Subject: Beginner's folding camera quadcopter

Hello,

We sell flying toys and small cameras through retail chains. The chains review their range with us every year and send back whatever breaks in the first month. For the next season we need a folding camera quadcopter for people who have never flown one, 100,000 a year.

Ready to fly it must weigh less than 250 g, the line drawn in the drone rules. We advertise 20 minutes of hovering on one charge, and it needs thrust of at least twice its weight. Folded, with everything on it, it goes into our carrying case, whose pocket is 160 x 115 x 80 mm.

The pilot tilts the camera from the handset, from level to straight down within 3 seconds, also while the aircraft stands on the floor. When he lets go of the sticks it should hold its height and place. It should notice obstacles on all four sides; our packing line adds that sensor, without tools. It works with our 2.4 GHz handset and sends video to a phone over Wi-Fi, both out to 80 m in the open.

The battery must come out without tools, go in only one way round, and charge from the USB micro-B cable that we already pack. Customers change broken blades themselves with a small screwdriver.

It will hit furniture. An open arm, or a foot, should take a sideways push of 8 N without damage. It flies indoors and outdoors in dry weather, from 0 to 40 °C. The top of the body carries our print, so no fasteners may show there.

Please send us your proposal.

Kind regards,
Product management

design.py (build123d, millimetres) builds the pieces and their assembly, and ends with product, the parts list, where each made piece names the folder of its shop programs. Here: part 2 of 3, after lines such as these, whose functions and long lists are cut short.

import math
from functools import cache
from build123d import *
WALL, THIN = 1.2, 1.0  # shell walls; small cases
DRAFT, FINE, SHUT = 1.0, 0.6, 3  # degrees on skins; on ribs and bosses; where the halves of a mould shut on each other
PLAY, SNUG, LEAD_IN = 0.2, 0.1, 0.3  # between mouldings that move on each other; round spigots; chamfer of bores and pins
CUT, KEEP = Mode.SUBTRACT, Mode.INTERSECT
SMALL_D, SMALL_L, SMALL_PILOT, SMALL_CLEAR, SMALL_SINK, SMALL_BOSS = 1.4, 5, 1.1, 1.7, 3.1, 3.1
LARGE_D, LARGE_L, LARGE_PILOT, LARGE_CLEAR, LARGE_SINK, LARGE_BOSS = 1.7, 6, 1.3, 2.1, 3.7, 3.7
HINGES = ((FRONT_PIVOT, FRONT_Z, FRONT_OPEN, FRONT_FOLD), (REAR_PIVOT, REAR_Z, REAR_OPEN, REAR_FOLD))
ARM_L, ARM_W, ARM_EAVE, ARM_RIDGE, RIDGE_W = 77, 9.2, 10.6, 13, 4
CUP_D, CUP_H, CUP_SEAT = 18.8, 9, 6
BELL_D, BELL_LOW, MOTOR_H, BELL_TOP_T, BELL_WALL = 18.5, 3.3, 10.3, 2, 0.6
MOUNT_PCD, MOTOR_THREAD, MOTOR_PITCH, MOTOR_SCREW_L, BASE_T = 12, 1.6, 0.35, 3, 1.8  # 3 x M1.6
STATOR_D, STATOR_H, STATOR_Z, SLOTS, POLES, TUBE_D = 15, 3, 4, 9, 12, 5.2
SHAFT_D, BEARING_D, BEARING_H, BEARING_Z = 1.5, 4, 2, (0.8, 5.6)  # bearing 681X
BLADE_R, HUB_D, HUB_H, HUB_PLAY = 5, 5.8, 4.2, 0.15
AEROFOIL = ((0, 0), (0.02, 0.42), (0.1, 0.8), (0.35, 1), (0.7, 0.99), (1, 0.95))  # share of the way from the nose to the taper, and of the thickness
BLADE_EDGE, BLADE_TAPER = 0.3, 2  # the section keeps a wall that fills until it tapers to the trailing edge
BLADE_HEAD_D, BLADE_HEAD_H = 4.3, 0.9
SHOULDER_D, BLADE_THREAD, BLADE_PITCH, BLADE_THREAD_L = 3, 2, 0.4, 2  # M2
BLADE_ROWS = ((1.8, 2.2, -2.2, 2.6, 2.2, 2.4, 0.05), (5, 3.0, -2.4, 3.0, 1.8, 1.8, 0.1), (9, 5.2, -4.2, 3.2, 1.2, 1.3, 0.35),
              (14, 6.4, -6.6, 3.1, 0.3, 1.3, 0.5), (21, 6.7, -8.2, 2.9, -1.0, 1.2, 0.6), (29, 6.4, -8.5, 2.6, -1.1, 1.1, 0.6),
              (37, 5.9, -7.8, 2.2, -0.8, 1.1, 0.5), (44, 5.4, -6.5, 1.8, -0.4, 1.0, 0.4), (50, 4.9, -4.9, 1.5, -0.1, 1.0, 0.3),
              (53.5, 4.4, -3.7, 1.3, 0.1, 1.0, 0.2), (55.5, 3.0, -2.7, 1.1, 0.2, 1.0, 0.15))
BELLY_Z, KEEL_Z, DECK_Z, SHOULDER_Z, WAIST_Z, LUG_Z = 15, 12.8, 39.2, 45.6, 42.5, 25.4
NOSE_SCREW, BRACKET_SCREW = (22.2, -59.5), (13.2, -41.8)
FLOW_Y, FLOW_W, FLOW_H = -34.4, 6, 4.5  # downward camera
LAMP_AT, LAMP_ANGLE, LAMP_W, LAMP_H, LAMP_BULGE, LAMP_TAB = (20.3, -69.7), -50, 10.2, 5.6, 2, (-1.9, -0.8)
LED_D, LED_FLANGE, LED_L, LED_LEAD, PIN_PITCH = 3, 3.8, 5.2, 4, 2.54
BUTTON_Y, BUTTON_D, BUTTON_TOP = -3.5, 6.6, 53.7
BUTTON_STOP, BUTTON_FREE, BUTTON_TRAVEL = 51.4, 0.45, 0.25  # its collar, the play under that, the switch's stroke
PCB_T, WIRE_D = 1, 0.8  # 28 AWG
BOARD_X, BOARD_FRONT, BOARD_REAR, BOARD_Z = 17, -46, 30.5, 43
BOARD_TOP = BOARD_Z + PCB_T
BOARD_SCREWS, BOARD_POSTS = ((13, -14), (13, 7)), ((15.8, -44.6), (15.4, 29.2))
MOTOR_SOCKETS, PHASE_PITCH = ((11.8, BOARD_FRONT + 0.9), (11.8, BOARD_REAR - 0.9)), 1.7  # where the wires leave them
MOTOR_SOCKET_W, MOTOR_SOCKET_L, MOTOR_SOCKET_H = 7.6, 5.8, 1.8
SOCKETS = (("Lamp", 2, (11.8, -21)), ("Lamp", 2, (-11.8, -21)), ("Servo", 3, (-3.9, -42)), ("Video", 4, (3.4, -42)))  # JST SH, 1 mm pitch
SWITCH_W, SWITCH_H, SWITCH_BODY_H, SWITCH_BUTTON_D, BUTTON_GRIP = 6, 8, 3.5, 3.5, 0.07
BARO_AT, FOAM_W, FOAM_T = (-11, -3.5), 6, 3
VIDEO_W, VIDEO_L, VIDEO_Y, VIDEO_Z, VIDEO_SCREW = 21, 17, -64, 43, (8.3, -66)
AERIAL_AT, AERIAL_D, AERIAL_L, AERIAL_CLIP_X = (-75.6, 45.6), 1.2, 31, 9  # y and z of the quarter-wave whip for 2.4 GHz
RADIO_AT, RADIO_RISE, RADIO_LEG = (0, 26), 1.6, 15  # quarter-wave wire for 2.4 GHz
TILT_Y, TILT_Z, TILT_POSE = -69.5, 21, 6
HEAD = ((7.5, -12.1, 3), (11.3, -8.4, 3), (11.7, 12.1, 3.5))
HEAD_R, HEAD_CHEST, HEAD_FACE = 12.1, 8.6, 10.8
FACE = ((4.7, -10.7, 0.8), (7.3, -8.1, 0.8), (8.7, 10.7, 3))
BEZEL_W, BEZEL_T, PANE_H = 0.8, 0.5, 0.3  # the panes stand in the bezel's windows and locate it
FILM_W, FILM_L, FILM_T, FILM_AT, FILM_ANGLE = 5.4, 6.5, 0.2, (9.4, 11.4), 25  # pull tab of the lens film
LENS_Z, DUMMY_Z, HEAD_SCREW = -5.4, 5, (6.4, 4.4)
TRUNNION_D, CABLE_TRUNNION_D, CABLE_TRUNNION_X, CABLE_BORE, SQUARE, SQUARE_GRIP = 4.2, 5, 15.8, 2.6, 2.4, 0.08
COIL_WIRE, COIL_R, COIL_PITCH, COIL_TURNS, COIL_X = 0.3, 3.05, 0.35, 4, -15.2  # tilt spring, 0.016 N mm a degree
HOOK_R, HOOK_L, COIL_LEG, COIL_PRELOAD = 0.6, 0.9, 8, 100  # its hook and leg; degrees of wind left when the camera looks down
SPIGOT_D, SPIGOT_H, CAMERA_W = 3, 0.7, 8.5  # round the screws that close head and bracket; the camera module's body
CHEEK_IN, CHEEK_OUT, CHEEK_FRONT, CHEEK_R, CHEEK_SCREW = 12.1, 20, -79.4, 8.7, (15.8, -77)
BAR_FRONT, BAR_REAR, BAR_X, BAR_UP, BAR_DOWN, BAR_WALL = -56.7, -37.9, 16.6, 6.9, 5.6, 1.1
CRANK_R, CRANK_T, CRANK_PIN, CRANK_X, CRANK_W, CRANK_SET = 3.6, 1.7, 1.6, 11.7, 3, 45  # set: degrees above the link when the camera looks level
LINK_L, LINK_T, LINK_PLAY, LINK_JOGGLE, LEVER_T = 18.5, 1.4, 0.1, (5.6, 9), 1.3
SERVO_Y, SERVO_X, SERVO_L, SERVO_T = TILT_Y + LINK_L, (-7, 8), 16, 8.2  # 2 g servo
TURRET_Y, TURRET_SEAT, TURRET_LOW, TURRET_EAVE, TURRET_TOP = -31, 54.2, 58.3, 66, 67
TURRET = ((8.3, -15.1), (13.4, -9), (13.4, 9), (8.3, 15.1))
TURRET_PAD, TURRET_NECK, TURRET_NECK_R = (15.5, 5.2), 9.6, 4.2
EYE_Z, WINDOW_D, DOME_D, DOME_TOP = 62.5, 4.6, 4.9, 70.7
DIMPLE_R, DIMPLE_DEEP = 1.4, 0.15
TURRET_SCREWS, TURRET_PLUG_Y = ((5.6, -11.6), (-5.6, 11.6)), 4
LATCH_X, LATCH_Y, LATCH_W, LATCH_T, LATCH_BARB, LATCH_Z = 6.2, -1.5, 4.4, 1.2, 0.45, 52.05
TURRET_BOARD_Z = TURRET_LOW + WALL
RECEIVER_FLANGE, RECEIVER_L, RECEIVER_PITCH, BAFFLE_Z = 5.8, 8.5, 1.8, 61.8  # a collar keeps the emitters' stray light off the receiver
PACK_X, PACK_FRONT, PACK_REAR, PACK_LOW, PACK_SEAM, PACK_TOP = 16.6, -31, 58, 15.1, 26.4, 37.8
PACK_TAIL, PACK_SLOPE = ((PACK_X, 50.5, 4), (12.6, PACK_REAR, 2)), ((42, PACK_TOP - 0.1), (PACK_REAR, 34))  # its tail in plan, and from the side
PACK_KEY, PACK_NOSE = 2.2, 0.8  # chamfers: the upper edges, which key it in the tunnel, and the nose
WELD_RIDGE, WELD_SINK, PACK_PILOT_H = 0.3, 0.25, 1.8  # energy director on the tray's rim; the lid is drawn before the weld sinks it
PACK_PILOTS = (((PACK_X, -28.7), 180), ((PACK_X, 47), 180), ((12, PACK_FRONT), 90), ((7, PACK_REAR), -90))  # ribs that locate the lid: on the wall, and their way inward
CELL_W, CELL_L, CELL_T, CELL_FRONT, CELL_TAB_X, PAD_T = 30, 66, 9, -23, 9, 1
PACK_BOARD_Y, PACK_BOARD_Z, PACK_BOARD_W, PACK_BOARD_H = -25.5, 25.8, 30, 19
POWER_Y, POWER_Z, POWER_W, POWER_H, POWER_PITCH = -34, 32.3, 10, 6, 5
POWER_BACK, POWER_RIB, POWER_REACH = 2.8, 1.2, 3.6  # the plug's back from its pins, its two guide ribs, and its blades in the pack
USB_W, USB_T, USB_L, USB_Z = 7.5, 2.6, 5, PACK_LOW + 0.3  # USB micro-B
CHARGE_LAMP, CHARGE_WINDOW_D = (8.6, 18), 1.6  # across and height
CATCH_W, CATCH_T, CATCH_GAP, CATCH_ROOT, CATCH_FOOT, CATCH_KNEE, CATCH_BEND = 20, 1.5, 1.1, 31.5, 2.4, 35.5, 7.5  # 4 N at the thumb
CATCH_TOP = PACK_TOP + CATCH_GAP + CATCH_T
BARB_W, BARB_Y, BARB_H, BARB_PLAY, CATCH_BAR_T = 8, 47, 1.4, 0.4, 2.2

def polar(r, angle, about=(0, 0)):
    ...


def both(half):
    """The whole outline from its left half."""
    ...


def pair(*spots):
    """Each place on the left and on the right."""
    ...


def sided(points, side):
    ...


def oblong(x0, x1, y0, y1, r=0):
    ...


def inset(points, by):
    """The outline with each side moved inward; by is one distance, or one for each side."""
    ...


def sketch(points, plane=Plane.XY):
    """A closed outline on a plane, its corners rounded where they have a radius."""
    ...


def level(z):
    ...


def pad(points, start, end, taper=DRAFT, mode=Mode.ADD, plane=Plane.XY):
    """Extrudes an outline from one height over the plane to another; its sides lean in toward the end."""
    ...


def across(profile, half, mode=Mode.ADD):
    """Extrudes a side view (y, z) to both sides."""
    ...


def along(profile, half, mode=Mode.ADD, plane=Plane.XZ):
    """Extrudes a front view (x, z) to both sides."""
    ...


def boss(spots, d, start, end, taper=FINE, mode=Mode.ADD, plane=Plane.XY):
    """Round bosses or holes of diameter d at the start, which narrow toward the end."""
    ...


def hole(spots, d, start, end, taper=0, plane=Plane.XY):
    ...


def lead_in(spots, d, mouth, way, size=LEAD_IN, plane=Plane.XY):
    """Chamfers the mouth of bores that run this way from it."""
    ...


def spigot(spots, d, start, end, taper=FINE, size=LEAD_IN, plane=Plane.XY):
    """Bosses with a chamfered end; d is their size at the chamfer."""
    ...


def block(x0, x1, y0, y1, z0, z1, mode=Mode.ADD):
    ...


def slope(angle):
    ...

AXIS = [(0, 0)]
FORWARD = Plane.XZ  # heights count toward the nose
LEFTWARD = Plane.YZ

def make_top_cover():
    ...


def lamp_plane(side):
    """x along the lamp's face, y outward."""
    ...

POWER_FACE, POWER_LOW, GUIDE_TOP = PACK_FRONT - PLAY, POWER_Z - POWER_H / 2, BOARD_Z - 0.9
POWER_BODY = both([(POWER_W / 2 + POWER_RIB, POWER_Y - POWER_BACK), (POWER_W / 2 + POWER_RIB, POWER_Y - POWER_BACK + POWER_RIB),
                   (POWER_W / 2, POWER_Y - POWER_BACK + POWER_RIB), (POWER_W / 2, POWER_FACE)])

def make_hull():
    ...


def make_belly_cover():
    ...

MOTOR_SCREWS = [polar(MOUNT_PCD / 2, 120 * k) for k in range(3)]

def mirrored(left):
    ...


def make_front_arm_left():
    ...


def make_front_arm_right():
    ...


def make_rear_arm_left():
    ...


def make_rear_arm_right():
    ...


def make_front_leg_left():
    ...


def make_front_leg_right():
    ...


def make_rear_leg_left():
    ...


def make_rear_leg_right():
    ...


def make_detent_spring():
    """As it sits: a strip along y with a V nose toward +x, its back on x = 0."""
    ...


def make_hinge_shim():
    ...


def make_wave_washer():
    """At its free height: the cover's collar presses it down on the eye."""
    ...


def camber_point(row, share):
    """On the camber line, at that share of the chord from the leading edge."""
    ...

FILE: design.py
def blade_section(row):
    """An aerofoil with a round nose and a thin trailing edge."""
    x, lead, trail, _, _, thick, _ = row
    knee = 1 - BLADE_TAPER / (lead - trail)
    tails = [Vector(camber_point(row, 1)) + (0, way * BLADE_EDGE / 2) for way in (1, -1)]
    with BuildSketch(LEFTWARD.offset(x)) as section:
        with BuildLine():
            for way, tail in zip((1, -1), tails):
                stations = [Vector(camber_point(row, share * knee)) + (0, way * part * thick / 2) for share, part in AEROFOIL]
                skin = Edge.make_spline(stations, parameters=[math.sqrt(share) for share, _ in AEROFOIL])
                add(skin)
                Bezier(skin @ 1, skin @ 1 + (skin % 1) * BLADE_TAPER / 3, tail)
            Line(*tails)
        make_face()
    return section.sketch


@cache
def make_blade_ccw():
    """The blade that turns anticlockwise, seen from above."""
    with BuildPart() as blade:
        loft([blade_section(row) for row in BLADE_ROWS])
        boss(AXIS, HUB_D, 0, HUB_H, 0)
        hole(AXIS, SHOULDER_D + PLAY, 0, HUB_H)
        lead_in(AXIS, SHOULDER_D + PLAY, HUB_H, -1)
    return blade.part


def make_blade_cw():
    return mirrored(make_blade_ccw())


def make_blade_screw():
    """Origin on the shoulder that seats on the bell."""
    top = HUB_H + HUB_PLAY
    with BuildPart() as screw:
        boss(AXIS, BLADE_HEAD_D, top, top + BLADE_HEAD_H, 0)
        fillet(screw.faces().sort_by(Axis.Z)[-1].edges(), 0.4)
        boss(AXIS, SHOULDER_D, 0, top, 0)
        boss(AXIS, BLADE_THREAD, 0, -BLADE_THREAD_L, 0)
        cross_recess(top + BLADE_HEAD_H, 2)
    return screw.part


def cross_recess(top, size):
    for x, y in ((size / 2, size / 9), (size / 9, size / 2)):
        block(-x, x, -y, y, top - size / 3, top, CUT)


# Motor

def make_motor_base():
    """Three lobes and the bearing tube."""
    with BuildPart() as base:
        with BuildSketch():
            Circle(4)
            with PolarLocations(MOUNT_PCD / 4, 3):
                SlotCenterToCenter(MOUNT_PCD / 2, 3.2)
        extrude(amount=BASE_T)
        boss(AXIS, TUBE_D + 1, BASE_T, STATOR_Z, 0)
        boss(AXIS, TUBE_D, STATOR_Z, BEARING_Z[1] + BEARING_H, 0)
        hole(AXIS, BEARING_D - 0.8, 0, MOTOR_H)
        hole(AXIS, BEARING_D, 0, BEARING_Z[0] + BEARING_H)
        hole(AXIS, BEARING_D, BEARING_Z[1], MOTOR_H)
        hole(MOTOR_SCREWS, MOTOR_THREAD, 0, BASE_T)
    return base.part


@cache
def make_motor_stator():
    with BuildPart() as stator:
        with BuildSketch(level(STATOR_Z)):
            Circle(STATOR_D / 2)
            Circle(STATOR_D / 2 - 0.6, mode=CUT)
            with PolarLocations(STATOR_D / 2, SLOTS, 180 / SLOTS):
                Rectangle(2, 1.2, mode=CUT)
            with PolarLocations(5, SLOTS):
                Rectangle(4, 1.1)
            Circle(3.5)
            Circle(TUBE_D / 2, mode=CUT)
        extrude(amount=STATOR_H)
    return stator.part


def make_motor_windings():
    with BuildPart() as coils:
        with BuildSketch(*[Plane(polar(3.9, 360 / SLOTS * k) + (STATOR_Z + STATOR_H / 2,), x_dir=(0, 0, 1), z_dir=polar(1, 360 / SLOTS * k)) for k in range(SLOTS)]):
            RectangleRounded(STATOR_H + 1.6, 2.7, 1.1)
            Rectangle(STATOR_H, 1.1, mode=CUT)
        extrude(amount=2.7)
        with BuildSketch(level(STATOR_Z - 0.8)):  # the wires from coil to coil
            Circle(4.3)
            Circle(3.6, mode=CUT)
        extrude(amount=0.5)
    return coils.part


def make_motor_bearing():
    with BuildPart() as bearing:
        boss(AXIS, BEARING_D, 0, BEARING_H, 0)
        hole(AXIS, SHAFT_D, 0, BEARING_H)
    return bearing.part


def make_motor_bell():
    under = MOTOR_H - BELL_TOP_T
    with BuildPart() as bell:
        boss(AXIS, BELL_D, BELL_LOW, MOTOR_H, 0)
        chamfer(bell.faces().sort_by(Axis.Z)[-1].edges(), 0.35)
        hole(AXIS, BELL_D - 2 * BELL_WALL, BELL_LOW, under)
        with BuildSketch(level(under)) as windows:
            Circle(BELL_D / 2 - 1.4)
            Rectangle(BELL_D, 4.4, mode=CUT)
            Rectangle(1.6, BELL_D, mode=CUT)
            fillet(windows.vertices(), 0.9)
        extrude(amount=BELL_TOP_T, mode=CUT)
        boss(AXIS, 2.4, BEARING_Z[1] + BEARING_H, under, 0)
        hole(AXIS, SHAFT_D, 0, MOTOR_H)
        hole(pair((BLADE_R, 0)), BLADE_THREAD, under, MOTOR_H)
    return bell.part


def make_motor_magnets():
    """Twelve poles on their film of adhesive."""
    inner = BELL_D / 2 - BELL_WALL
    with BuildPart() as magnets:
        with BuildSketch(level(STATOR_Z - 0.25)):
            Circle(inner)
            Circle(STATOR_D / 2 + 0.2, mode=CUT)
            with PolarLocations(inner - 0.85, POLES):
                Rectangle(1.4, 0.9, mode=CUT)
        extrude(amount=STATOR_H + 0.5)
    return magnets.part


def make_motor_shaft():
    """With its retaining ring."""
    with BuildPart() as shaft:
        boss(AXIS, SHAFT_D, 0.15, MOTOR_H, 0)
        boss(AXIS, 2.4, 0.25, BEARING_Z[0] - 0.05, 0)
    return shaft.part


# Camera head, about its tilt axis and looking toward -y

def head_front_solid(depth):
    chest = inset(both(HEAD), depth + 0.3)
    with BuildPart() as shell:
        loft([sketch(inset(both(HEAD), depth), FORWARD), sketch(chest, FORWARD.offset(HEAD_CHEST - depth / 2)),
              sketch(inset(both(FACE), depth / 2 - 0.2), FORWARD.offset(HEAD_FACE - depth))], ruled=True)
    return shell.part


@cache
def make_camera_front():
    inner, pane = HEAD_FACE - BAR_WALL, HEAD_FACE + PANE_H
    with BuildPart() as front:
        add(head_front_solid(0))
        add(head_front_solid(BAR_WALL), mode=CUT)
        for window in BEZEL_WINDOWS:
            pad(inset(window, SNUG / 2), HEAD_FACE, pane, 15, plane=FORWARD)
        boss([(0, LENS_Z)], 8.3, inner + 0.1, inner - 2, 0, plane=FORWARD)  # seat of the camera's barrel
        hole([(0, LENS_Z)], 6.1, inner, inner - 2, plane=FORWARD)
        lead_in([(0, LENS_Z)], 6.1, inner - 2, 1, plane=FORWARD)
        for side in (1, -1):  # two ribs take the camera's square body and keep its horizon level
            near, far, tip = CAMERA_W / 2 + SNUG / 2, CAMERA_W / 2 + WALL, inner - 4.6
            rib = [(near - 0.03, -inner - 0.1), (near + 0.02, -tip - LEAD_IN), (near + LEAD_IN, -tip), (far, -tip), (far + 0.1, -inner - 0.1)]
            with BuildPart():
                pad(sided(rib, side), LENS_Z - 2, LENS_Z + 2, 0)
                pad(oblong(-CAMERA_W, CAMERA_W, LENS_Z - 1.5, LENS_Z + 1.5), inner + 0.1, tip, FINE, KEEP, FORWARD)
        hole([(0, LENS_Z)], 4.3, inner, pane, plane=FORWARD)
        lead_in([(0, LENS_Z)], 4.3, pane, -1, PANE_H, FORWARD)
        boss([(0, DUMMY_Z)], 8.6, inner + 0.1, inner - 0.2, 0, plane=FORWARD)
        hole([(0, DUMMY_Z)], 7.4, pane, pane - 0.6, 45, FORWARD)  # the upper window's dummy lens
        boss([(0, DUMMY_Z)], 4, pane - 0.6, pane - 0.2, 60, plane=FORWARD)
        spigot(pair(HEAD_SCREW), SPIGOT_D, inner + 0.2, -SPIGOT_H, plane=FORWARD)
        hole(pair(HEAD_SCREW), SMALL_PILOT, -SPIGOT_H, SMALL_L - SPIGOT_H, plane=FORWARD)
        hole(AXIS, TRUNNION_D + 1.7, 9, 13, plane=LEFTWARD)
        add(cable_trunnion(-1))
        hole(AXIS, CABLE_BORE, -9, -CABLE_TRUNNION_X, plane=LEFTWARD)
    return front.part


def cable_trunnion(way):
    """Half of the hollow right trunnion, on that side of the head's seam."""
    with BuildPart() as half:
        boss(AXIS, CABLE_TRUNNION_D + 1.4, -10.8, -CHEEK_IN + PLAY, 0, plane=LEFTWARD)
        spigot(AXIS, CABLE_TRUNNION_D, -11, -CABLE_TRUNNION_X, 0, plane=LEFTWARD)
        split(bisect_by=FORWARD, keep=Keep.TOP if way < 0 else Keep.BOTTOM)
    return half.part


def head_back_solid(depth):
    with BuildPart() as shell:
        pad(inset(both(HEAD), depth), 0, -HEAD_R - 1, plane=FORWARD)
        boss(AXIS, 2 * (HEAD_R - depth) + 0.2, -13, 13, 0, KEEP, LEFTWARD)
    return shell.part


def drive_key(size, angle=CRANK_SET):
    """A square with one corner cut, so that the crank fits one way only."""
    half = size / 2
    return [tuple(Vector(p).rotate(Axis.Z, angle))[:2] for p in ((half, half), (-half, half), (-half, 0.7 - half), (0.7 - half, -half), (half, -half))]


LINK_X = CRANK_X + CRANK_T + PLAY / 2
LEVER_X = CHEEK_IN + BAR_WALL + 2 * PLAY
LINK_SET = LEVER_X + LEVER_T + PLAY / 2 - LINK_X  # the link's joggle, from the servo's crank out to the head's lever
HEAD_SEAT = SPIGOT_H + WALL


@cache
def make_camera_back():
    pin = polar(CRANK_R, CRANK_SET)
    with BuildPart() as back:
        add(head_back_solid(0))
        add(head_back_solid(BAR_WALL), mode=CUT)
        add(head_wells())
        hole(pair(HEAD_SCREW), SMALL_SINK, -HEAD_SEAT, -HEAD_R, -FINE, FORWARD)
        hole(pair(HEAD_SCREW), SMALL_CLEAR, 0, -HEAD_SEAT, plane=FORWARD)
        hole(pair(HEAD_SCREW), SPIGOT_D + SNUG, 0, -SPIGOT_H, plane=FORWARD)
        boss(AXIS, TRUNNION_D + 1.6, 10.5, CHEEK_IN - PLAY, 0, plane=LEFTWARD)
        boss(AXIS, TRUNNION_D, 11, LEVER_X + LEVER_T, 0, plane=LEFTWARD)
        with BuildSketch(LEFTWARD.offset(LEVER_X)):  # the tilt lever
            with Locations(polar(CRANK_R / 2, CRANK_SET)):
                SlotCenterToCenter(CRANK_R, CRANK_W, CRANK_SET)
        extrude(amount=LEVER_T)
        spigot([pin], CRANK_PIN, LEVER_X + LEVER_T, LEVER_X + LEVER_T + LINK_T + PLAY, 0, plane=LEFTWARD)
        add(cable_trunnion(1))
        hole(AXIS, CABLE_BORE, -9, -CABLE_TRUNNION_X, plane=LEFTWARD)
        block(-CABLE_TRUNNION_X, COIL_X + COIL_WIRE, 0, COIL_WIRE + PLAY, 0, CABLE_TRUNNION_D, CUT)  # takes the tilt spring's hook
    return back.part


def head_wells():
    with BuildPart() as wells:
        boss(pair(HEAD_SCREW), SMALL_SINK + 2, 0, -HEAD_R, -FINE, plane=FORWARD)
        add(head_back_solid(BAR_WALL / 2), mode=KEEP)
    return wells.part


BEZEL_BAR_X = FACE[1][0] + (FACE[2][0] - FACE[1][0]) * -FACE[1][1] / (FACE[2][1] - FACE[1][1])
BEZEL_WINDOWS = [inset(both(half), bar) for half, bar in (([*FACE[:2], (BEZEL_BAR_X, 0, 0.5)], [BEZEL_W] * 2 + [BEZEL_W / 2] + [BEZEL_W] * 3),
                                                          ([(BEZEL_BAR_X, 0, 0.5), FACE[2]], [BEZEL_W] * 3 + [BEZEL_W / 2]))]


def make_lens_bezel():
    """A rim round the face, with a bar between its two windows."""
    with BuildPart() as bezel:
        pad(both(FACE), 0, BEZEL_T, 0)
        for window in BEZEL_WINDOWS:
            pad(window, 0, BEZEL_T, 0, CUT)
    return bezel.part


FILM = oblong(-FILM_L / 2, FILM_L / 2, -FILM_W / 2, FILM_W / 2, 0.5)


def make_film_tab():
    with BuildPart() as tab:
        pad(FILM, 0, FILM_T, 0)
    return tab.part


def make_camera_module():
    """Origin on the barrel's shoulder, looking toward +z."""
    with BuildPart() as camera:
        boss(AXIS, 4, 0, 0.9, 0)
        boss(AXIS, 6, 0, -2.6, 0)
        block(-CAMERA_W / 2, CAMERA_W / 2, -CAMERA_W / 2, CAMERA_W / 2, -6.4, -2.6)
        with Locations((0, 0, 2.6)):
            Sphere(2.1, mode=CUT)
    return camera.part


def make_flow_camera():
    """Looks toward -z."""
    with BuildPart() as camera:
        block(-FLOW_W / 2, FLOW_W / 2, -FLOW_W / 2, FLOW_W / 2, 0, FLOW_H)
        boss(AXIS, 4, 0, -0.9, 0)
    return camera.part


# Camera bracket and tilt drive

def yoke(way, depth):
    """The upper or lower half of the two cheeks and their bar, or the room so far inside it."""
    bar, r = (BAR_UP if way > 0 else BAR_DOWN) - depth, CHEEK_R - depth
    front, blend = CHEEK_FRONT + depth, -60 if way > 0 else -56
    side_view = [(front, 0), (front + 0.2, r, r - 0.5), (TILT_Y + 1.5, r, 9), (blend, bar, 9), (BAR_REAR + 1, bar), (BAR_REAR + 1, 0)]
    top_view = [(CHEEK_IN, BAR_FRONT), (CHEEK_IN, -84), (CHEEK_OUT, -84), (CHEEK_OUT, -59.5, 7), (BAR_X, -53.5, 3), (BAR_X, BAR_REAR)]
    with BuildPart() as half:
        across([(p[0], TILT_Z + way * p[1], *p[2:]) for p in side_view], 25)
        pad(inset(both(top_view), depth), TILT_Z, TILT_Z + way * 10, 1.5, KEEP)
        outer = half.edges().filter_by(lambda e: abs(e.center().X) > BAR_X - 1.6 and min(abs(e.position_at(t).X) for t in (0, 1)) > 14.5
                                       and abs(e.position_at(0).Y - e.position_at(1).Y) > 0.005 and abs(e.center().Z - TILT_Z) > 0.1
                                       and (e.center().Y < -75 or abs(e.position_at(0).Z - e.position_at(1).Z) < 4))
        fillet(outer, 2 - depth)
    return half.part


@cache
def yoke_fittings(way):
    """Screw bosses and the ribs round servo and crank."""
    with BuildPart() as inside:
        boss(pair(BRACKET_SCREW), LARGE_SINK + 2.2, TILT_Z, TILT_Z + way * 8, -FINE)
        for side in (1, -1):
            x, y = CHEEK_SCREW
            half = 2.6 if way > 0 else 1.6
            pad(sided([(x - half, y - 3), (x + half, y - 3), (x + half, y + half, half - 0.1), (x - half, y + half, half - 0.1)], side), TILT_Z, TILT_Z + way * 9, -FINE)
        if way > 0:  # keeps the link on its pins
            pad(oblong(LINK_X + LINK_SET + LINK_T + PLAY + 0.1, CHEEK_OUT, TILT_Y + 1.6, TILT_Y + 1.6 + WALL), TILT_Z, TILT_Z + 9, -FINE)
        else:  # a step for the tilt spring's leg, and a rib that keeps its coils on the trunnion
            under = TILT_Z - COIL_R - COIL_WIRE / 2
            pad(oblong(COIL_X, -CHEEK_IN, TILT_Y + COIL_LEG - THIN - 0.4, TILT_Y + COIL_LEG - 0.4), under, TILT_Z - 9, -FINE)
            pad(oblong(COIL_X - 0.3 - THIN, COIL_X - 0.3, TILT_Y - 1.5, TILT_Y + 1.5), under + 0.5, TILT_Z - 9, -FINE)
        for x in (SERVO_X[0] - 0.65, SERVO_X[1] + 0.65):
            pad(oblong(x - 0.45, x + 0.45, SERVO_Y + 7, BAR_REAR), TILT_Z + way * 1.5, TILT_Z + way * 8, -FINE)
        for x in (SERVO_X[0] + 2, SERVO_X[1] - 2):
            block(x - 0.5, x + 0.5, BAR_FRONT, BAR_REAR, *sorted((TILT_Z + way * (SERVO_T / 2 + 0.05), TILT_Z + way * 8)))
            if way < 0:  # they hold the servo against the link's pull
                face = SERVO_Y - SERVO_T / 2
                rib = [(BAR_FRONT, TILT_Z - 0.4), (face - LEAD_IN - 0.1, TILT_Z - 0.4), (face - 0.05, TILT_Z - 1.2), (face, TILT_Z - 6), (BAR_FRONT, TILT_Z - 6)]
                pad(rib, x - 0.5, x + 0.5, 0, plane=LEFTWARD)
        add(yoke(way, BAR_WALL / 2), mode=KEEP)
    return inside.part


@cache
def bracket(way):
    with BuildPart() as half:
        add(yoke(way, 0))
        add(yoke(way, BAR_WALL), mode=CUT)
        add(yoke_fittings(way))
        hole([(TILT_Y, TILT_Z)], TRUNNION_D + PLAY, 11, 14, plane=LEFTWARD)
        hole([(TILT_Y, TILT_Z)], CABLE_TRUNNION_D + PLAY, -11, -14, plane=LEFTWARD)
        hole(pair(BRACKET_SCREW), LARGE_SINK + 0.2, TILT_Z + way * WALL, TILT_Z + way * 9, -FINE)
        hole(pair(BRACKET_SCREW), LARGE_CLEAR, TILT_Z, TILT_Z + way * WALL)
        if way > 0:
            hole(pair(CHEEK_SCREW), SMALL_SINK, TILT_Z + HEAD_SEAT, TILT_Z + 10, -FINE)
            hole(pair(CHEEK_SCREW), SMALL_CLEAR, TILT_Z, TILT_Z + HEAD_SEAT)
            hole(pair(CHEEK_SCREW), SPIGOT_D + SNUG, TILT_Z, TILT_Z + SPIGOT_H)
            pad(oblong(-13.5, -7, -51, -45.8, 1), TILT_Z + 5, TILT_Z + 9, 0, CUT)  # cables
        else:
            spigot(pair(CHEEK_SCREW), SPIGOT_D, TILT_Z, TILT_Z + SPIGOT_H, 0)  # they locate the upper half
            hole(pair(CHEEK_SCREW), SMALL_PILOT, TILT_Z + SPIGOT_H, TILT_Z + SPIGOT_H - 4.5)
    return half.part


def make_bracket_upper():
    return bracket(1)


def make_bracket_lower():
    return bracket(-1)


def make_tilt_crank():
    """On the servo's shaft."""
    with BuildPart() as crank:
        with BuildSketch():
            Circle(2.7)
            with Locations((CRANK_R / 2, 0)):
                SlotCenterToCenter(CRANK_R, CRANK_W)
        extrude(amount=CRANK_T)
        pad(drive_key(SQUARE, 0), 0, CRANK_T, 0, CUT)
        chamfer(crank.faces().sort_by(Axis.Z)[0].inner_wires()[0].edges(), LEAD_IN)
        spigot([(CRANK_R, 0)], CRANK_PIN, CRANK_T, CRANK_T + LINK_T + PLAY, 0)
    return crank.part


LINK_SIDE = ((-3, LINK_SET), (LINK_JOGGLE[0], LINK_SET), (LINK_JOGGLE[1], 0), (LINK_L + 3, 0))


def make_tilt_link():
    """From the head's pin along x to the servo's."""
    with BuildPart() as link:
        with BuildSketch():
            with Locations((LINK_L / 2, 0)):
                Rectangle(LINK_L, 1.7)
            with Locations((0, 0), (LINK_L, 0)):
                Circle(1.7)
                Circle((CRANK_PIN + LINK_PLAY) / 2, mode=CUT)
        extrude(amount=LINK_SET + LINK_T)
        along([*LINK_SIDE, *[(x, z + LINK_T) for x, z in reversed(LINK_SIDE)]], 3, KEEP)
    return link.part


HOOK_TURN = math.degrees(math.acos((COIL_WIRE / 2 - HOOK_R) / (COIL_R - HOOK_R)))  # from the seam's notch into the coil
COIL_START = HOOK_TURN + TILT_POSE
COIL_WRAP = 360 * COIL_TURNS + 270 - COIL_START
HOOK_KNEE = polar(COIL_WIRE / 2, TILT_POSE, polar((COIL_R - HOOK_R) * math.sin(math.radians(HOOK_TURN)), 90 + TILT_POSE))
HOOK_TIP = polar(-HOOK_L, 90 + TILT_POSE, HOOK_KNEE)
COIL_RISE = COIL_PITCH * COIL_WRAP / 360
COIL_END = (COIL_LEG, -COIL_R, COIL_RISE + COIL_PITCH * COIL_LEG / (math.tau * COIL_R))


def make_tilt_spring():
    """About z, as it sits. It presses the head toward looking down, 1.6 to 3 N mm, which takes up all play of the linkage."""
    with BuildPart() as spring:
        with BuildLine() as wire:
            hook = Line(HOOK_TIP, HOOK_KNEE)
            coil = Helix(COIL_PITCH, COIL_RISE, COIL_R, mode=Mode.PRIVATE).rotate(Axis.Z, COIL_START)
            Spline(hook @ 1, coil @ 0, tangents=(hook % 1, coil % 0), tangent_scalars=(1.1, 1.1))
            add(coil)
            Line(coil @ 1, coil @ 1 + (coil % 1) * COIL_LEG)
        with BuildSketch(Plane(hook @ 0, z_dir=hook % 0)):
            Circle(COIL_WIRE / 2)
        sweep(path=wire.wire())
    return spring.part


def make_servo_case():
    """About its output axis, which lies along x."""
    with BuildPart() as case:
        block(*SERVO_X, -SERVO_T / 2, SERVO_L - SERVO_T / 2, -SERVO_T / 2, SERVO_T / 2)
        boss(AXIS, SERVO_T - 0.4, SERVO_X[1], CRANK_X - 0.7, 0, plane=LEFTWARD)
        hole(AXIS, 3.7, SERVO_X[1], CRANK_X, plane=LEFTWARD)
    return case.part


def make_servo_output():
    with BuildPart() as shaft:
        boss(AXIS, 3.6, SERVO_X[1], CRANK_X, 0, plane=LEFTWARD)
        pad(drive_key(SQUARE + SQUARE_GRIP), CRANK_X, CRANK_X + CRANK_T, 0, plane=LEFTWARD)
    return shaft.part


# Lamps and button

def make_lamp_lens():
    """x along its face, y outward, origin on the LED's axis."""
    half, (back, front) = LAMP_W / 2, LAMP_TAB
    with BuildPart() as lens:
        with BuildSketch(level(-LAMP_H / 2)):
            with BuildLine():
                ThreePointArc((-half, front), (0, LAMP_BULGE), (half, front))
                Polyline((half, front), (half + 1.1, front), (half + 1.1, back), (half - 0.7, back))
                ThreePointArc((half - 0.7, back), (0, LAMP_BULGE - 1.1), (-half + 0.7, back))
                Polyline((-half + 0.7, back), (-half - 1.1, back), (-half - 1.1, front), (-half, front))
            make_face()
        extrude(amount=LAMP_H)
        boss(AXIS, LED_D + 2, LED_L - 1.6, -LAMP_BULGE + 0.9, -FINE, plane=FORWARD)  # holds the LED
        hole(AXIS, LED_D + 0.05, LED_L - 1.6, -0.8, plane=FORWARD)
    return lens.part


def dome_lamp(d, flange, length):
    """A leaded lamp's body, flange on z = 0."""
    boss(AXIS, flange, 0, 1, 0)
    boss(AXIS, d, 1, length - d / 2, 0)
    with Locations((0, 0, length - d / 2)):
        Sphere(d / 2, arc_size1=0, align=(Align.CENTER, Align.CENTER, Align.MIN))


def make_lamp_led():
    with BuildPart() as led:
        dome_lamp(LED_D, LED_FLANGE, LED_L)
        for x in (-PIN_PITCH / 2, PIN_PITCH / 2):
            block(x - 0.25, x + 0.25, -0.25, 0.25, -LED_LEAD, 0)
    return led.part


def make_power_button():
    """A cap that is pressed on the switch's plunger; origin on the plunger's top."""
    base = BOARD_TOP + SWITCH_H
    top, stop = BUTTON_TOP - base, BUTTON_STOP - BUTTON_FREE - base
    with BuildPart() as button:
        spigot(AXIS, BUTTON_D, stop, top, 0)
        boss(AXIS, BUTTON_D + 2, stop - THIN, stop, 0)
        hole(AXIS, SWITCH_BUTTON_D - BUTTON_GRIP, stop - THIN, 0)
        lead_in(AXIS, SWITCH_BUTTON_D - BUTTON_GRIP, stop - THIN, 1)
    return button.part


# Turret

def turret_solid(depth):
    rise = TURRET_TOP - TURRET_EAVE
    radius = (17 ** 2 + rise ** 2) / (2 * rise)
    with BuildPart() as head:
        pad(inset(both([(*p, 0.8) for p in TURRET]), depth), TURRET_LOW, TURRET_TOP + 1)
        with BuildSketch(FORWARD):
            with BuildLine():
                RadiusArc((0, TURRET_TOP - depth), (18, TURRET_TOP - depth - radius + math.sqrt(radius ** 2 - 18 ** 2)), radius)
                Polyline((18, TURRET_TOP - depth - radius + math.sqrt(radius ** 2 - 18 ** 2)), (18, 50), (0, 50), (0, TURRET_TOP - depth))
            make_face()
        revolve(axis=Axis.Z, mode=KEEP)
        add(turret_pads(depth))
    return head.part


def turret_pads(depth):
    x, y = TURRET_PAD
    with BuildPart() as pads:
        pad(inset(both([(x - 1.6, -y - 0.3), (x, -y + 0.7), (x, y - 0.7), (x - 1.6, y + 0.3)]), 1.25 * depth), TURRET_LOW, TURRET_EAVE - 0.3 - depth)
        if not depth:
            chamfer(pads.faces().sort_by(Axis.Z)[-1].edges(), 0.5)
    return pads.part


WINDOWS = ((FORWARD, 1), (FORWARD, -1), (LEFTWARD, 1), (LEFTWARD, -1))


def turret_window(plane, way):
    face = TURRET[-1][1] if plane is FORWARD else TURRET_PAD[0]
    with BuildPart() as window:
        boss([(0, EYE_Z)], LED_D + 0.2, way * (face - 2), way * face, 0, plane=plane)
        if plane is FORWARD:
            boss([(0, EYE_Z)], WINDOW_D, way * face, way * (face - 0.6), 50, plane=plane)
            boss([(0, EYE_Z)], WINDOW_D, way * face, way * (face + 25), -DRAFT, plane=plane)
        else:
            pad(oblong(-3.3, 3.3, EYE_Z - 3, EYE_Z + 2, 0.6), way * (face - 0.25), way * (face + 25), -DRAFT, plane=plane)
    return window.part

@cache
def make_turret_cap():
    with BuildPart() as cap:
        add(turret_solid(0))
        add(turret_solid(WALL), mode=CUT)
        for x, y in TURRET_SCREWS:
            reach = math.copysign(1, y)
            pad([(x - 1.5, y - 1.5 * reach, 1.4), (x + 1.5, y - 1.5 * reach, 1.4), (x + 1.5, y + 2.6 * reach), (x - 1.5, y + 2.6 * reach)],
                TURRET_BOARD_Z + PCB_T, TURRET_EAVE - 0.3, -FINE)
        hole(TURRET_SCREWS, SMALL_PILOT, TURRET_BOARD_Z, TURRET_EAVE - 1.2)
        pad([polar(RECEIVER_FLANGE / 2 + 1.4, 22.5 + 45 * k) for k in range(8)], BAFFLE_Z, TURRET_TOP - WALL / 2, -FINE)  # eight-sided collar
        hole(AXIS, RECEIVER_FLANGE + 0.4, BAFFLE_Z, TURRET_TOP - WALL - 0.1, FINE)
        hole(AXIS, DOME_D + PLAY, TURRET_EAVE - 1, TURRET_TOP + 1)
        for plane, way in WINDOWS:
            add(turret_window(plane, way), mode=CUT)
        for side in (1, -1):  # a dimple in the front bevel of each pad
            x, y = TURRET_PAD
            with Locations((*polar(DIMPLE_R - DIMPLE_DEEP, -90 + side * 32, (side * (x - 0.87), -y + 0.24)), EYE_Z)):
                Sphere(DIMPLE_R, mode=CUT)
    return cap.part


def turret_latches():
    """Two legs with inward barbs, which let go at 45 degrees."""
    tip, barb, outer = LATCH_Z - 1.6, LATCH_X - LATCH_BARB, LATCH_X + LATCH_T
    hook = [(LATCH_X + 0.06, TURRET_LOW), (LATCH_X, LATCH_Z + LATCH_BARB), (barb, LATCH_Z), (barb, LATCH_Z - 0.3), (LATCH_X + 0.2, tip), (outer, tip), (outer + 0.08, TURRET_LOW)]
    with BuildPart() as latches:
        for side in (1, -1):
            along(sided(hook, side), LATCH_W, plane=FORWARD.offset(-LATCH_Y))
        pad(oblong(-9, 9, LATCH_Y - LATCH_W / 2, LATCH_Y + LATCH_W / 2), TURRET_LOW, tip, SHUT, KEEP)
    return latches.part


@cache
def make_turret_base():
    neck = oblong(-TURRET_NECK, TURRET_NECK, -TURRET_NECK, TURRET_NECK, TURRET_NECK_R)
    x, y = TURRET_PAD
    with BuildPart() as base:
        pad(inset(both(TURRET), ([WALL + 0.1] * 3 + [WALL + 0.5]) * 2), TURRET_LOW, TURRET_BOARD_Z, 0)  # room for the gate's stub at its ends
        pad(oblong(-x + WALL + 0.45, x - WALL - 0.45, -y + 2.3, y - 2.3), TURRET_LOW, TURRET_BOARD_Z, 0)
        pad(neck, TURRET_SEAT, TURRET_LOW, -DRAFT)
        pad(inset(neck, WALL), TURRET_SEAT, TURRET_LOW, FINE, CUT)
        pad(both([(3, -8), (LATCH_X + 0.06, -4.6), (LATCH_X + 0.06, 5.4), (3, 8)]), TURRET_LOW, TURRET_BOARD_Z, 0, CUT)
        add(turret_latches())
        hole(TURRET_SCREWS, SMALL_CLEAR, TURRET_LOW, TURRET_BOARD_Z)
    return base.part


TURRET_BOARD = inset(both(TURRET), WALL + 0.3)
EMITTER_FLANGE, EMITTER_PINS = 7.9, 6.4  # from the turret's axis
RECEIVER_PINS = [(k * RECEIVER_PITCH, 0) for k in (1, 0, -1)]


def emitter_pins(k):
    return [polar(way * PIN_PITCH / 2, 90 * k + 90, polar(EMITTER_PINS - 0.9 * (k % 2 == 0), 90 * k)) for way in (1, -1)]


def make_turret_board():
    with BuildPart() as board:
        pad(TURRET_BOARD, 0, PCB_T, 0)
        hole(TURRET_SCREWS, SMALL_CLEAR, 0, PCB_T)
        hole([p for k in range(4) for p in emitter_pins(k)], 0.9, 0, PCB_T)
        hole(RECEIVER_PINS, 0.8, 0, PCB_T)
        hole([(x, TURRET_PLUG_Y) for x in FOUR_PINS], 1, 0, PCB_T)
    return board.part


def make_ir_emitter():
    """Looks toward +x, its leads bent down; origin between them on the board's top."""
    height = EYE_Z - TURRET_BOARD_Z - PCB_T
    with BuildPart() as lamp:
        dome_lamp(LED_D, LED_FLANGE, LED_L)
    with BuildPart() as emitter:
        with Locations(Plane((EMITTER_FLANGE - EMITTER_PINS, 0, height), z_dir=(1, 0, 0))):
            add(lamp.part)
        for y in (-PIN_PITCH / 2, PIN_PITCH / 2):
            block(-0.25, EMITTER_FLANGE - EMITTER_PINS, y - 0.25, y + 0.25, height - 0.25, height + 0.25)
            boss([(0, y)], 0.8, -PCB_T - 0.6, height + 0.25, 0)
    return emitter.part


def make_ir_receiver():
    """Flange on z = 0."""
    with BuildPart() as receiver:
        dome_lamp(DOME_D, RECEIVER_FLANGE, RECEIVER_L)
        boss(RECEIVER_PINS, 0.7, 0, TURRET_BOARD_Z - 0.6 - (DOME_TOP - RECEIVER_L), 0)
    return receiver.part


FOUR_PINS = [(k - 1.5) * PIN_PITCH for k in range(4)]  # 2.54 mm pin header
HEADER_H = 8.5


def make_turret_plug():
    """Hangs under z = 0."""
    with BuildPart() as plug:
        block(-2 * PIN_PITCH, 2 * PIN_PITCH, -1.25, 1.25, -2.5, 0)
        for x in FOUR_PINS:
            block(x - 0.32, x + 0.32, -0.32, 0.32, BOARD_TOP + HEADER_H - 4.5 - TURRET_BOARD_Z, PCB_T + 0.5)
    return plug.part


def make_turret_socket():
    with BuildPart() as socket:
        block(-2 * PIN_PITCH, 2 * PIN_PITCH, -1.25, 1.25, 0, HEADER_H)
        for x in FOUR_PINS:
            block(x - 0.3, x + 0.3, -0.34, 0.34, 2, HEADER_H, CUT)  # its contacts press on the 0.64 pins
        boss([(x, 0) for x in FOUR_PINS], 0.9, 0, -2.5, 0)
    return socket.part


# Flight board and what stands on it

BOARD = oblong(-BOARD_X, BOARD_X, BOARD_FRONT, BOARD_REAR, 1)
FOAM = oblong(-FOAM_W / 2, FOAM_W / 2, -FOAM_W / 2, FOAM_W / 2, 0.5)


def make_flight_board():
    with BuildPart() as board:
        pad(BOARD, 0, PCB_T, 0)
        hole(pair(*BOARD_SCREWS), SMALL_CLEAR, 0, PCB_T)
        hole([RADIO_AT, *[(x, TURRET_Y + TURRET_PLUG_Y) for x in FOUR_PINS]], 1, 0, PCB_T)
        hole(pair((POWER_PITCH / 2, POWER_Y)), 1.8, 0, PCB_T)
    return board.part


def make_switch_body():
    with BuildPart() as body:
        block(-SWITCH_W / 2, SWITCH_W / 2, -SWITCH_W / 2, SWITCH_W / 2, 0, SWITCH_BODY_H)
        for x, y in pair((3.7, 2.25), (3.7, -2.25)):
            block(x - 0.8, x + 0.8, y - 0.35, y + 0.35, 0, 0.3)
        hole(AXIS, SWITCH_BUTTON_D + PLAY, SWITCH_BODY_H - 0.8 - BUTTON_TRAVEL, SWITCH_BODY_H)
    return body.part


def make_switch_plunger():
    with BuildPart() as plunger:
        boss(AXIS, SWITCH_BUTTON_D, SWITCH_BODY_H - 0.8, SWITCH_H, 0)
    return plunger.part


SH_H, SH_PLUG_H = 4.25, 5.8


def sh_socket(pins):
    """JST SH, upright, with its keying rib."""
    half = pins / 2 + 1
    with BuildPart() as socket:
        block(-half, half, -1.45, 1.45, 0, SH_H)
        pad(sh_outline(pins), 1, SH_H, 0, CUT)
    return socket.part


def sh_outline(pins):
    return both([(pins / 2 + 0.5, -1), (pins / 2 + 0.5, 0.2), (pins / 2, 0.2), (pins / 2, 1)])


def sh_plug(pins):
    with BuildPart() as plug:
        pad(inset(sh_outline(pins), -0.015), 1, SH_H, 0)
        block(-pins / 2 - 1, pins / 2 + 1, -1.3, 1.3, SH_H, SH_PLUG_H)
    return plug.part


def motor_plug_outline():
    """x across, y inward from where the wires leave. A bevel on one corner keys it, and the shoulders take the wires' pull."""
    half, rear = MOTOR_SOCKET_W / 2 - 0.7, MOTOR_SOCKET_L - 0.7
    return [(half - 0.4, 0), (half - 0.4, 0.8), (half, 0.8), (half, rear - 1), (half - 1, rear), (-half, rear), (-half, 0.8), (0.4 - half, 0.8), (0.4 - half, 0)]


def make_motor_socket():
    with BuildPart() as socket:
        block(-MOTOR_SOCKET_W / 2, MOTOR_SOCKET_W / 2, 0, MOTOR_SOCKET_L, 0, MOTOR_SOCKET_H)
        pad(motor_plug_outline(), 0.4, MOTOR_SOCKET_H, 0, CUT)
    return socket.part


def make_motor_plug():
    """It is pressed into its socket from above."""
    with BuildPart() as plug:
        pad(inset(motor_plug_outline(), -0.015), 0.4, MOTOR_SOCKET_H + 0.2, 0)
    return plug.part


def make_barometer_foam():
    with BuildPart() as foam:
        pad(FOAM, 0, FOAM_T, 0)
    return foam.part


def make_temperature_sensor():
    """The body of a SOT-23."""
    with BuildPart() as sensor:
        block(-1.45, 1.45, -0.65, 0.65, 0, 1.1)
    return sensor.part


def make_power_plug():
    """Hangs under the flight board, its two blades toward the pack."""
    with BuildPart() as plug:
        pad(POWER_BODY, POWER_LOW, BOARD_Z, 0)
        boss(pair((POWER_PITCH / 2, POWER_Y)), 1.7, BOARD_Z, BOARD_TOP + 1, 0)
        for x in (-POWER_PITCH / 2, POWER_PITCH / 2):
            block(x - 0.4, x + 0.4, POWER_Y, PACK_FRONT + POWER_REACH, POWER_Z - 1.6, POWER_Z + 1.6)
    return plug.part


VIDEO_SOCKETS, VIDEO_SOCKET_W, VIDEO_SOCKET_L, VIDEO_SOCKET_H = (-7, -1.5, 4), 4.6, 3.5, 2  # of both cameras and the supply
VIDEO_PLUG = both([(1.8, 0.4), (1.8, 1.2), (1.4, 1.6)])


def make_video_module():
    with BuildPart() as module:
        pad(oblong(-VIDEO_W / 2, VIDEO_W / 2, -VIDEO_L / 2, VIDEO_L / 2, 1), 0, PCB_T, 0)
        hole(pair((VIDEO_SCREW[0], VIDEO_SCREW[1] - VIDEO_Y)), SMALL_CLEAR, 0, PCB_T)
        block(-6, 6, -7.5, 3.5, PCB_T, PCB_T + 1.8)  # shield can
        for x in VIDEO_SOCKETS:
            block(x - VIDEO_SOCKET_W / 2, x + VIDEO_SOCKET_W / 2, VIDEO_L / 2 - VIDEO_SOCKET_L, VIDEO_L / 2, PCB_T, PCB_T + VIDEO_SOCKET_H)
            pad([(x + u, PCB_T + v) for u, v in VIDEO_PLUG], -VIDEO_L / 2, VIDEO_SOCKET_L - 1 - VIDEO_L / 2, 0, CUT, FORWARD)
        boss([(8.6, 6.4)], 2, PCB_T, PCB_T + 2, 0)  # U.FL
    return module.part


def make_camera_plug():
    """Keyed by its bevels; origin at the socket's mouth."""
    with BuildPart() as plug:
        pad(inset(VIDEO_PLUG, -0.015), 0, VIDEO_SOCKET_L - 1, 0, plane=FORWARD)
        block(-2.1, 2.1, 0, 1, 0.2, 1.8)
    return plug.part


def make_video_aerial():
    with BuildPart() as aerial:
        boss(AXIS, AERIAL_D, -AERIAL_L / 2, AERIAL_L / 2, 0, plane=LEFTWARD)
    return aerial.part


def make_radio_aerial():
    """Origin at its hole, on the board's top."""
    with BuildPart() as aerial:
        with BuildLine():
            FilletPolyline((0, 0, -PCB_T - 0.5), (0, 0, RADIO_RISE), (0, RADIO_LEG, RADIO_RISE), (RADIO_LEG, RADIO_LEG, RADIO_RISE), radius=1)
        with BuildSketch(level(-PCB_T - 0.5)):
            Circle(0.45)
        sweep()
    return aerial.part


# Battery pack

PACK = both([(PACK_X, PACK_FRONT, 1.6), *PACK_TAIL])
PACK_BOARD = oblong(-PACK_BOARD_W / 2, PACK_BOARD_W / 2, -PACK_BOARD_H / 2, PACK_BOARD_H / 2, 1)
CELL_PAD = oblong(-CELL_W / 2 + 2, CELL_W / 2 - 2, 3, CELL_L - 3, 1)
LID_RIM = PACK_SEAM + WELD_SINK


@cache
def pack_solid(way, depth=0.0):
    """The lid's or the tray's skin as a solid, or the room so far inside it."""
    rim, skin = (LID_RIM, PACK_TOP - depth) if way > 0 else (PACK_SEAM, PACK_LOW + depth * THIN / WALL)
    nose, key = PACK_FRONT + depth, PACK_X - PACK_KEY - 0.12 - depth * 0.42
    with BuildPart() as half:
        pad(inset(PACK, depth), rim, skin, FINE)
        if not depth:
            across([(nose - 1, skin - way * (PACK_NOSE + 1)), (nose + PACK_NOSE + 1, skin + way), (nose - 1, skin + way)], PACK_X, CUT)
        if way > 0:
            along(both([(PACK_X + 1, rim), (PACK_X + 1, skin - (PACK_X + 1 - key)), (key, skin)]), 2 * PACK_REAR, KEEP)
            across([(CATCH_ROOT, skin), *[(y, z - depth) for y, z in PACK_SLOPE], (PACK_REAR, PACK_TOP + 1), (CATCH_ROOT, PACK_TOP + 1)], PACK_X, CUT)
    return half.part


@cache
def pack_half(way):
    """A shell with the board's slots and the cells' end rib."""
    end, near = CELL_FRONT + CELL_L + 0.3, PACK_SEAM + way * 3
    with BuildPart() as half:
        for side in (1, -1):
            for y in (PACK_BOARD_Y - PCB_T - 0.15 - THIN, PACK_BOARD_Y + 0.15):
                pad(sided(oblong(14, PACK_X, y, y + THIN), side), near, PACK_SEAM + way * 12, -FINE)
            pad(sided(oblong(9, PACK_X, end, end + WALL), side), near, PACK_SEAM + way * 12, -FINE)
        add(pack_solid(way, WALL / 2), mode=KEEP)
        add(pack_solid(way) - pack_solid(way, WALL))
    return half.part


def socket_window(grow):
    """The notch in the lid's front wall; the tray's tongue closes it under the power socket."""
    with BuildPart() as window:
        half = POWER_W / 2 + 0.15 + grow + (POWER_Z + POWER_H / 2 - PACK_SEAM) * slope(SHUT)
        pad(oblong(-half, half, PACK_FRONT - 2, PACK_FRONT + 3), PACK_SEAM, POWER_Z + POWER_H / 2 + WELD_SINK + 0.1, SHUT)
    return window.part


def catch():
    """The tongue stands clear over the closed lid, and runs on level where the lid slopes away behind the cells."""
    low, end = CATCH_TOP - CATCH_T, PACK_REAR - 0.5
    ribs = [p for y in (end - 3.2, end) for p in ((y - 2, CATCH_TOP), (y - 1.5, CATCH_TOP + 1.2), (y - 0.6, CATCH_TOP + 1.2), (y - 0.1, CATCH_TOP))]
    with BuildPart() as tongue:
        across([(CATCH_ROOT - CATCH_FOOT, PACK_TOP - 0.5), (CATCH_ROOT - CATCH_FOOT + 0.1, CATCH_TOP, 1.5), *ribs, (end - 0.1, low + 0.3),
                (CATCH_ROOT, low, 0.5), (CATCH_ROOT, PACK_TOP, 0.5), (CATCH_ROOT + 1.5, PACK_TOP - 0.02), (CATCH_ROOT + 1.5, PACK_TOP - 0.5)], CATCH_W / 2)
        across([(BARB_Y - 3.4, CATCH_TOP), (BARB_Y - 0.5, CATCH_TOP + BARB_H), (BARB_Y, CATCH_TOP + BARB_H), (BARB_Y, CATCH_TOP)], BARB_W / 2)
    return tongue.part


@cache
def make_battery_lid():
    with BuildPart() as lid:
        add(pack_half(1))
        add(socket_window(0), mode=CUT)
        add(catch())
    return lid.part


def weld_rim():
    """The ridge that the weld melts, and the ribs that locate the lid on all four sides."""
    foot, top, face = WELD_RIDGE * slope(35) + 0.02, PACK_SEAM + PACK_PILOT_H, WALL + SNUG / 2
    rib = [(WALL / 2, PACK_LOW + 0.5), (WALL / 2, PACK_SEAM), (face, PACK_SEAM), (face, top - 0.4), (face + 0.3, top), (face + 1.3, top), (face + 1.45, PACK_LOW + 0.5)]
    with BuildPart() as rim:
        pad(inset(PACK, WALL / 2 - foot), PACK_SEAM, PACK_SEAM + WELD_RIDGE, 35)
        pad(inset(PACK, WALL / 2 + foot), PACK_SEAM, PACK_SEAM + WELD_RIDGE, -35, CUT)
        for (x, y), way in PACK_PILOTS:
            for side in (1, -1):
                inward = Vector(sided([polar(1, way)], side)[0])
                with BuildPart():
                    along(rib, THIN, plane=Plane((side * x, y, 0), x_dir=inward, z_dir=(inward.Y, -inward.X, 0)))
                    pad(oblong(0, 4, -WALL / 2, WALL / 2), top, PACK_LOW, -FINE, KEEP, Plane((side * x, y, 0), x_dir=inward))
    return rim.part


@cache
def make_battery_tray():
    y = PACK_BOARD_Y - PCB_T
    with BuildPart() as tray:
        pad(oblong(-PACK_X, PACK_X, PACK_FRONT, PACK_FRONT + WALL), PACK_SEAM, POWER_LOW - SNUG, FINE)
        add(socket_window(-SNUG), mode=KEEP)
        add(pack_half(-1))
        add(weld_rim())
        pad(oblong(-USB_W / 2 - 0.3, USB_W / 2 + 0.3, y - USB_T - 0.3, y + 0.3, 0.5), PACK_LOW, PACK_LOW + THIN, 0, CUT)
        hole([CHARGE_LAMP], CHARGE_WINDOW_D, -PACK_FRONT, -PACK_FRONT - 2 * WALL, plane=FORWARD)  # the charge lamp shows through it
        for end in (PACK_REAR - 3.6, PACK_REAR - 0.6):  # finger ribs
            across([(end - 1.8, PACK_LOW), (end - 1.6, PACK_LOW - 1.4), (end - 0.7, PACK_LOW - 1.4), (end, PACK_LOW)], 9)
    return tray.part


def make_cell():
    """With its two tabs, which reach the pack's board."""
    with BuildPart() as cell:
        block(-CELL_W / 2, CELL_W / 2, 0, CELL_L, -CELL_T / 2, CELL_T / 2)
        fillet(cell.edges().filter_by(Axis.Y), 1.5)
        for x in (-CELL_TAB_X, CELL_TAB_X):
            block(x - 2, x + 2, PACK_BOARD_Y - CELL_FRONT, 0, -0.1, 0.1)
            block(x - 2, x + 2, PACK_BOARD_Y - CELL_FRONT, PACK_BOARD_Y - CELL_FRONT + 0.2, -1.5, 1.5)
    return cell.part


def make_cell_pad():
    with BuildPart() as foam:
        pad(CELL_PAD, 0, PAD_T, 0)
    return foam.part


def make_battery_board():
    with BuildPart() as board:
        pad(PACK_BOARD, 0, PCB_T, 0)
    return board.part


def make_power_socket():
    """On the board's top, its mouth toward +z."""
    depth = PACK_BOARD_Y - PCB_T - PACK_FRONT
    with BuildPart() as socket:
        block(-POWER_W / 2, POWER_W / 2, -POWER_H / 2, POWER_H / 2, 0, depth)
        for x in (-POWER_PITCH / 2, POWER_PITCH / 2):
            block(x - 0.39, x + 0.39, -1.8, 1.8, 0.5, depth, CUT)  # its contacts press on the 0.8 blades
    return socket.part


def make_usb_socket():
    """USB micro-B on the board's top, its mouth at y = 0 toward -y."""
    shell = both([(USB_W / 2, 0.1), (USB_W / 2, 1.7), (USB_W / 2 - 0.9, USB_T)])
    with BuildPart() as socket:
        pad(shell, 0, -USB_L, 0, plane=FORWARD)
        block(-USB_W / 2, USB_W / 2, 1, USB_L, 0, 0.1)
        pad(inset(shell, 0.3), 0, -3.5, 0, CUT, FORWARD)
        block(-2.5, 2.5, 0.8, 3.6, 0.7, 1.3)
    return socket.part


# Screws

def pan_screw(d, length, head, height, point):
    with BuildPart() as screw:
        with BuildSketch(FORWARD):
            tip = [(0.15, -length), (d / 2, -length + point)] if point else [(d / 2 - 0.2, -length), (d / 2, -length + 0.2)]
            Polygon((0, -length), *tip, (d / 2, 0), (head / 2, 0), (head / 2, height * 0.55), (head * 0.35, height), (0, height), align=None)
        revolve(axis=Axis.Z)
        cross_recess(height, head / 2)
    return screw.part


def make_small_screw():
    return pan_screw(SMALL_D, SMALL_L, 2.7, 1.16, 1.1)


def make_large_screw():
    return pan_screw(LARGE_D, LARGE_L, 3.2, 1.41, 1.35)


def make_motor_screw():
    return pan_screw(MOTOR_THREAD, MOTOR_SCREW_L, 3.2, 1.3, 0)


# Where things stand

CORNERS = ("front left", "front right", "rear left", "rear right")
SIDES = (1, -1, 1, -1)
SPINS = (-1, 1, 1, -1)  # 1: anticlockwise from above
ROTOR_POSE = (31, 97, 30, 31)  # from +x to the first blade's screw
BLADE_SWING = (-138, 133)  # of an anticlockwise blade, from straight out until it meets the other's hub
BLADE_POSE = ((-5, 121), (58, -36), (19, 116), (113, 14))  # each blade from straight out
STOW_SPLAY = 12  # of folded blades, away from the body
UPWARD = Rot(180, 0, 0)  # a screw that goes in from below


def hinge_place(k):
    """The pivot of arm k, +x outward."""
    (x, y), z, _, _ = HINGES[k // 2]
    return Pos(SIDES[k] * x, y, z) * Rot(0, 0, 90 - 90 * SIDES[k])


def arm_place(k):
    return hinge_place(k) * Rot(0, 0, SIDES[k] * HINGES[k // 2][2])


def motor_place(k):
    return arm_place(k) * Pos(ARM_L, 0, CUP_SEAT)


def rotor_place(k):
    return Pos(motor_place(k).position) * Rot(0, 0, ROTOR_POSE[k])


def blade_place(k, n):
    return rotor_place(k) * Rot(0, 0, 180 * n) * Pos(BLADE_R, 0, MOTOR_H) * Rot(0, 0, BLADE_POSE[k][n])


def lamp_place(side):
    return lamp_plane(side).location * Pos(0, 0, DECK_Z + LAMP_H / 2)


def motor_socket_place(k):
    """+y runs from the wires' exit into the board."""
    x, y = MOTOR_SOCKETS[k // 2]
    return Pos(SIDES[k] * x, y, BOARD_TOP) * Rot(0, 0, 180 * (k // 2))


def spot(place, *point):
    return [round(v, 3) for v in (place * Pos(*point)).position]


HEAD_PLACE = Pos(0, TILT_Y, TILT_Z) * Rot(TILT_POSE, 0, 0)
SERVO_PLACE = Pos(0, SERVO_Y, TILT_Z)
CRANK_ANGLE = CRANK_SET + TILT_POSE  # from +y toward +z
CRANK_PIN_AT = polar(CRANK_R, CRANK_ANGLE, (TILT_Y, TILT_Z))
COIL_PLACE = Plane((COIL_X, TILT_Y, TILT_Z), x_dir=(0, 1, 0), z_dir=(1, 0, 0)).location
TURRET_PLACE = Pos(0, TURRET_Y, 0)
PACK_BOARD_PLACE = Pos(0, PACK_BOARD_Y, PACK_BOARD_Z) * Rot(90, 0, 0)
CELL_Z = [PACK_LOW + THIN + CELL_T / 2 + k * (CELL_T + PAD_T) for k in (0, 1)]
ROTORS = range(4)
CW, CCW = [[(k, n) for k in ROTORS for n in (0, 1) if SPINS[k] == spin] for spin in (-1, 1)]

if __name__ == "__main__":
    base, stator, windings, bearing = make_motor_base(), make_motor_stator(), make_motor_windings(), make_motor_bearing()
    bell, magnets, shaft = make_motor_bell(), make_motor_magnets(), make_motor_shaft()
    blade_cw, blade_ccw, blade_screw, motor_screw = make_blade_cw(), make_blade_ccw(), make_blade_screw(), make_motor_screw()
    small, large, spring, shim = make_small_screw(), make_large_screw(), make_detent_spring(), make_hinge_shim()
    wave, motor_socket, motor_plug, camera_plug = make_wave_washer(), make_motor_socket(), make_motor_plug(), make_camera_plug()
    lens, led, emitter, cell = make_lamp_lens(), make_lamp_led(), make_ir_emitter(), make_cell()
    socket_places = [Pos(*at, BOARD_TOP) for _, _, at in SOCKETS]
    lamp_socket, lamp_plug = sh_socket(2), sh_plug(2)
    assembly = Compound(children=[
        Location() * make_hull(),  # Hull-1
        Location() * make_top_cover(),  # Top cover-1
        Location() * make_belly_cover(),  # Belly cover-1
        arm_place(0) * make_front_arm_left(),  # Front arm left-1
        arm_place(1) * make_front_arm_right(),  # Front arm right-1
        arm_place(2) * make_rear_arm_left(),  # Rear arm left-1
        arm_place(3) * make_rear_arm_right(),  # Rear arm right-1
        arm_place(0) * make_front_leg_left(),  # Front leg left-1
        arm_place(1) * make_front_leg_right(),  # Front leg right-1
        arm_place(2) * make_rear_leg_left(),  # Rear leg left-1
        arm_place(3) * make_rear_leg_right(),  # Rear leg right-1
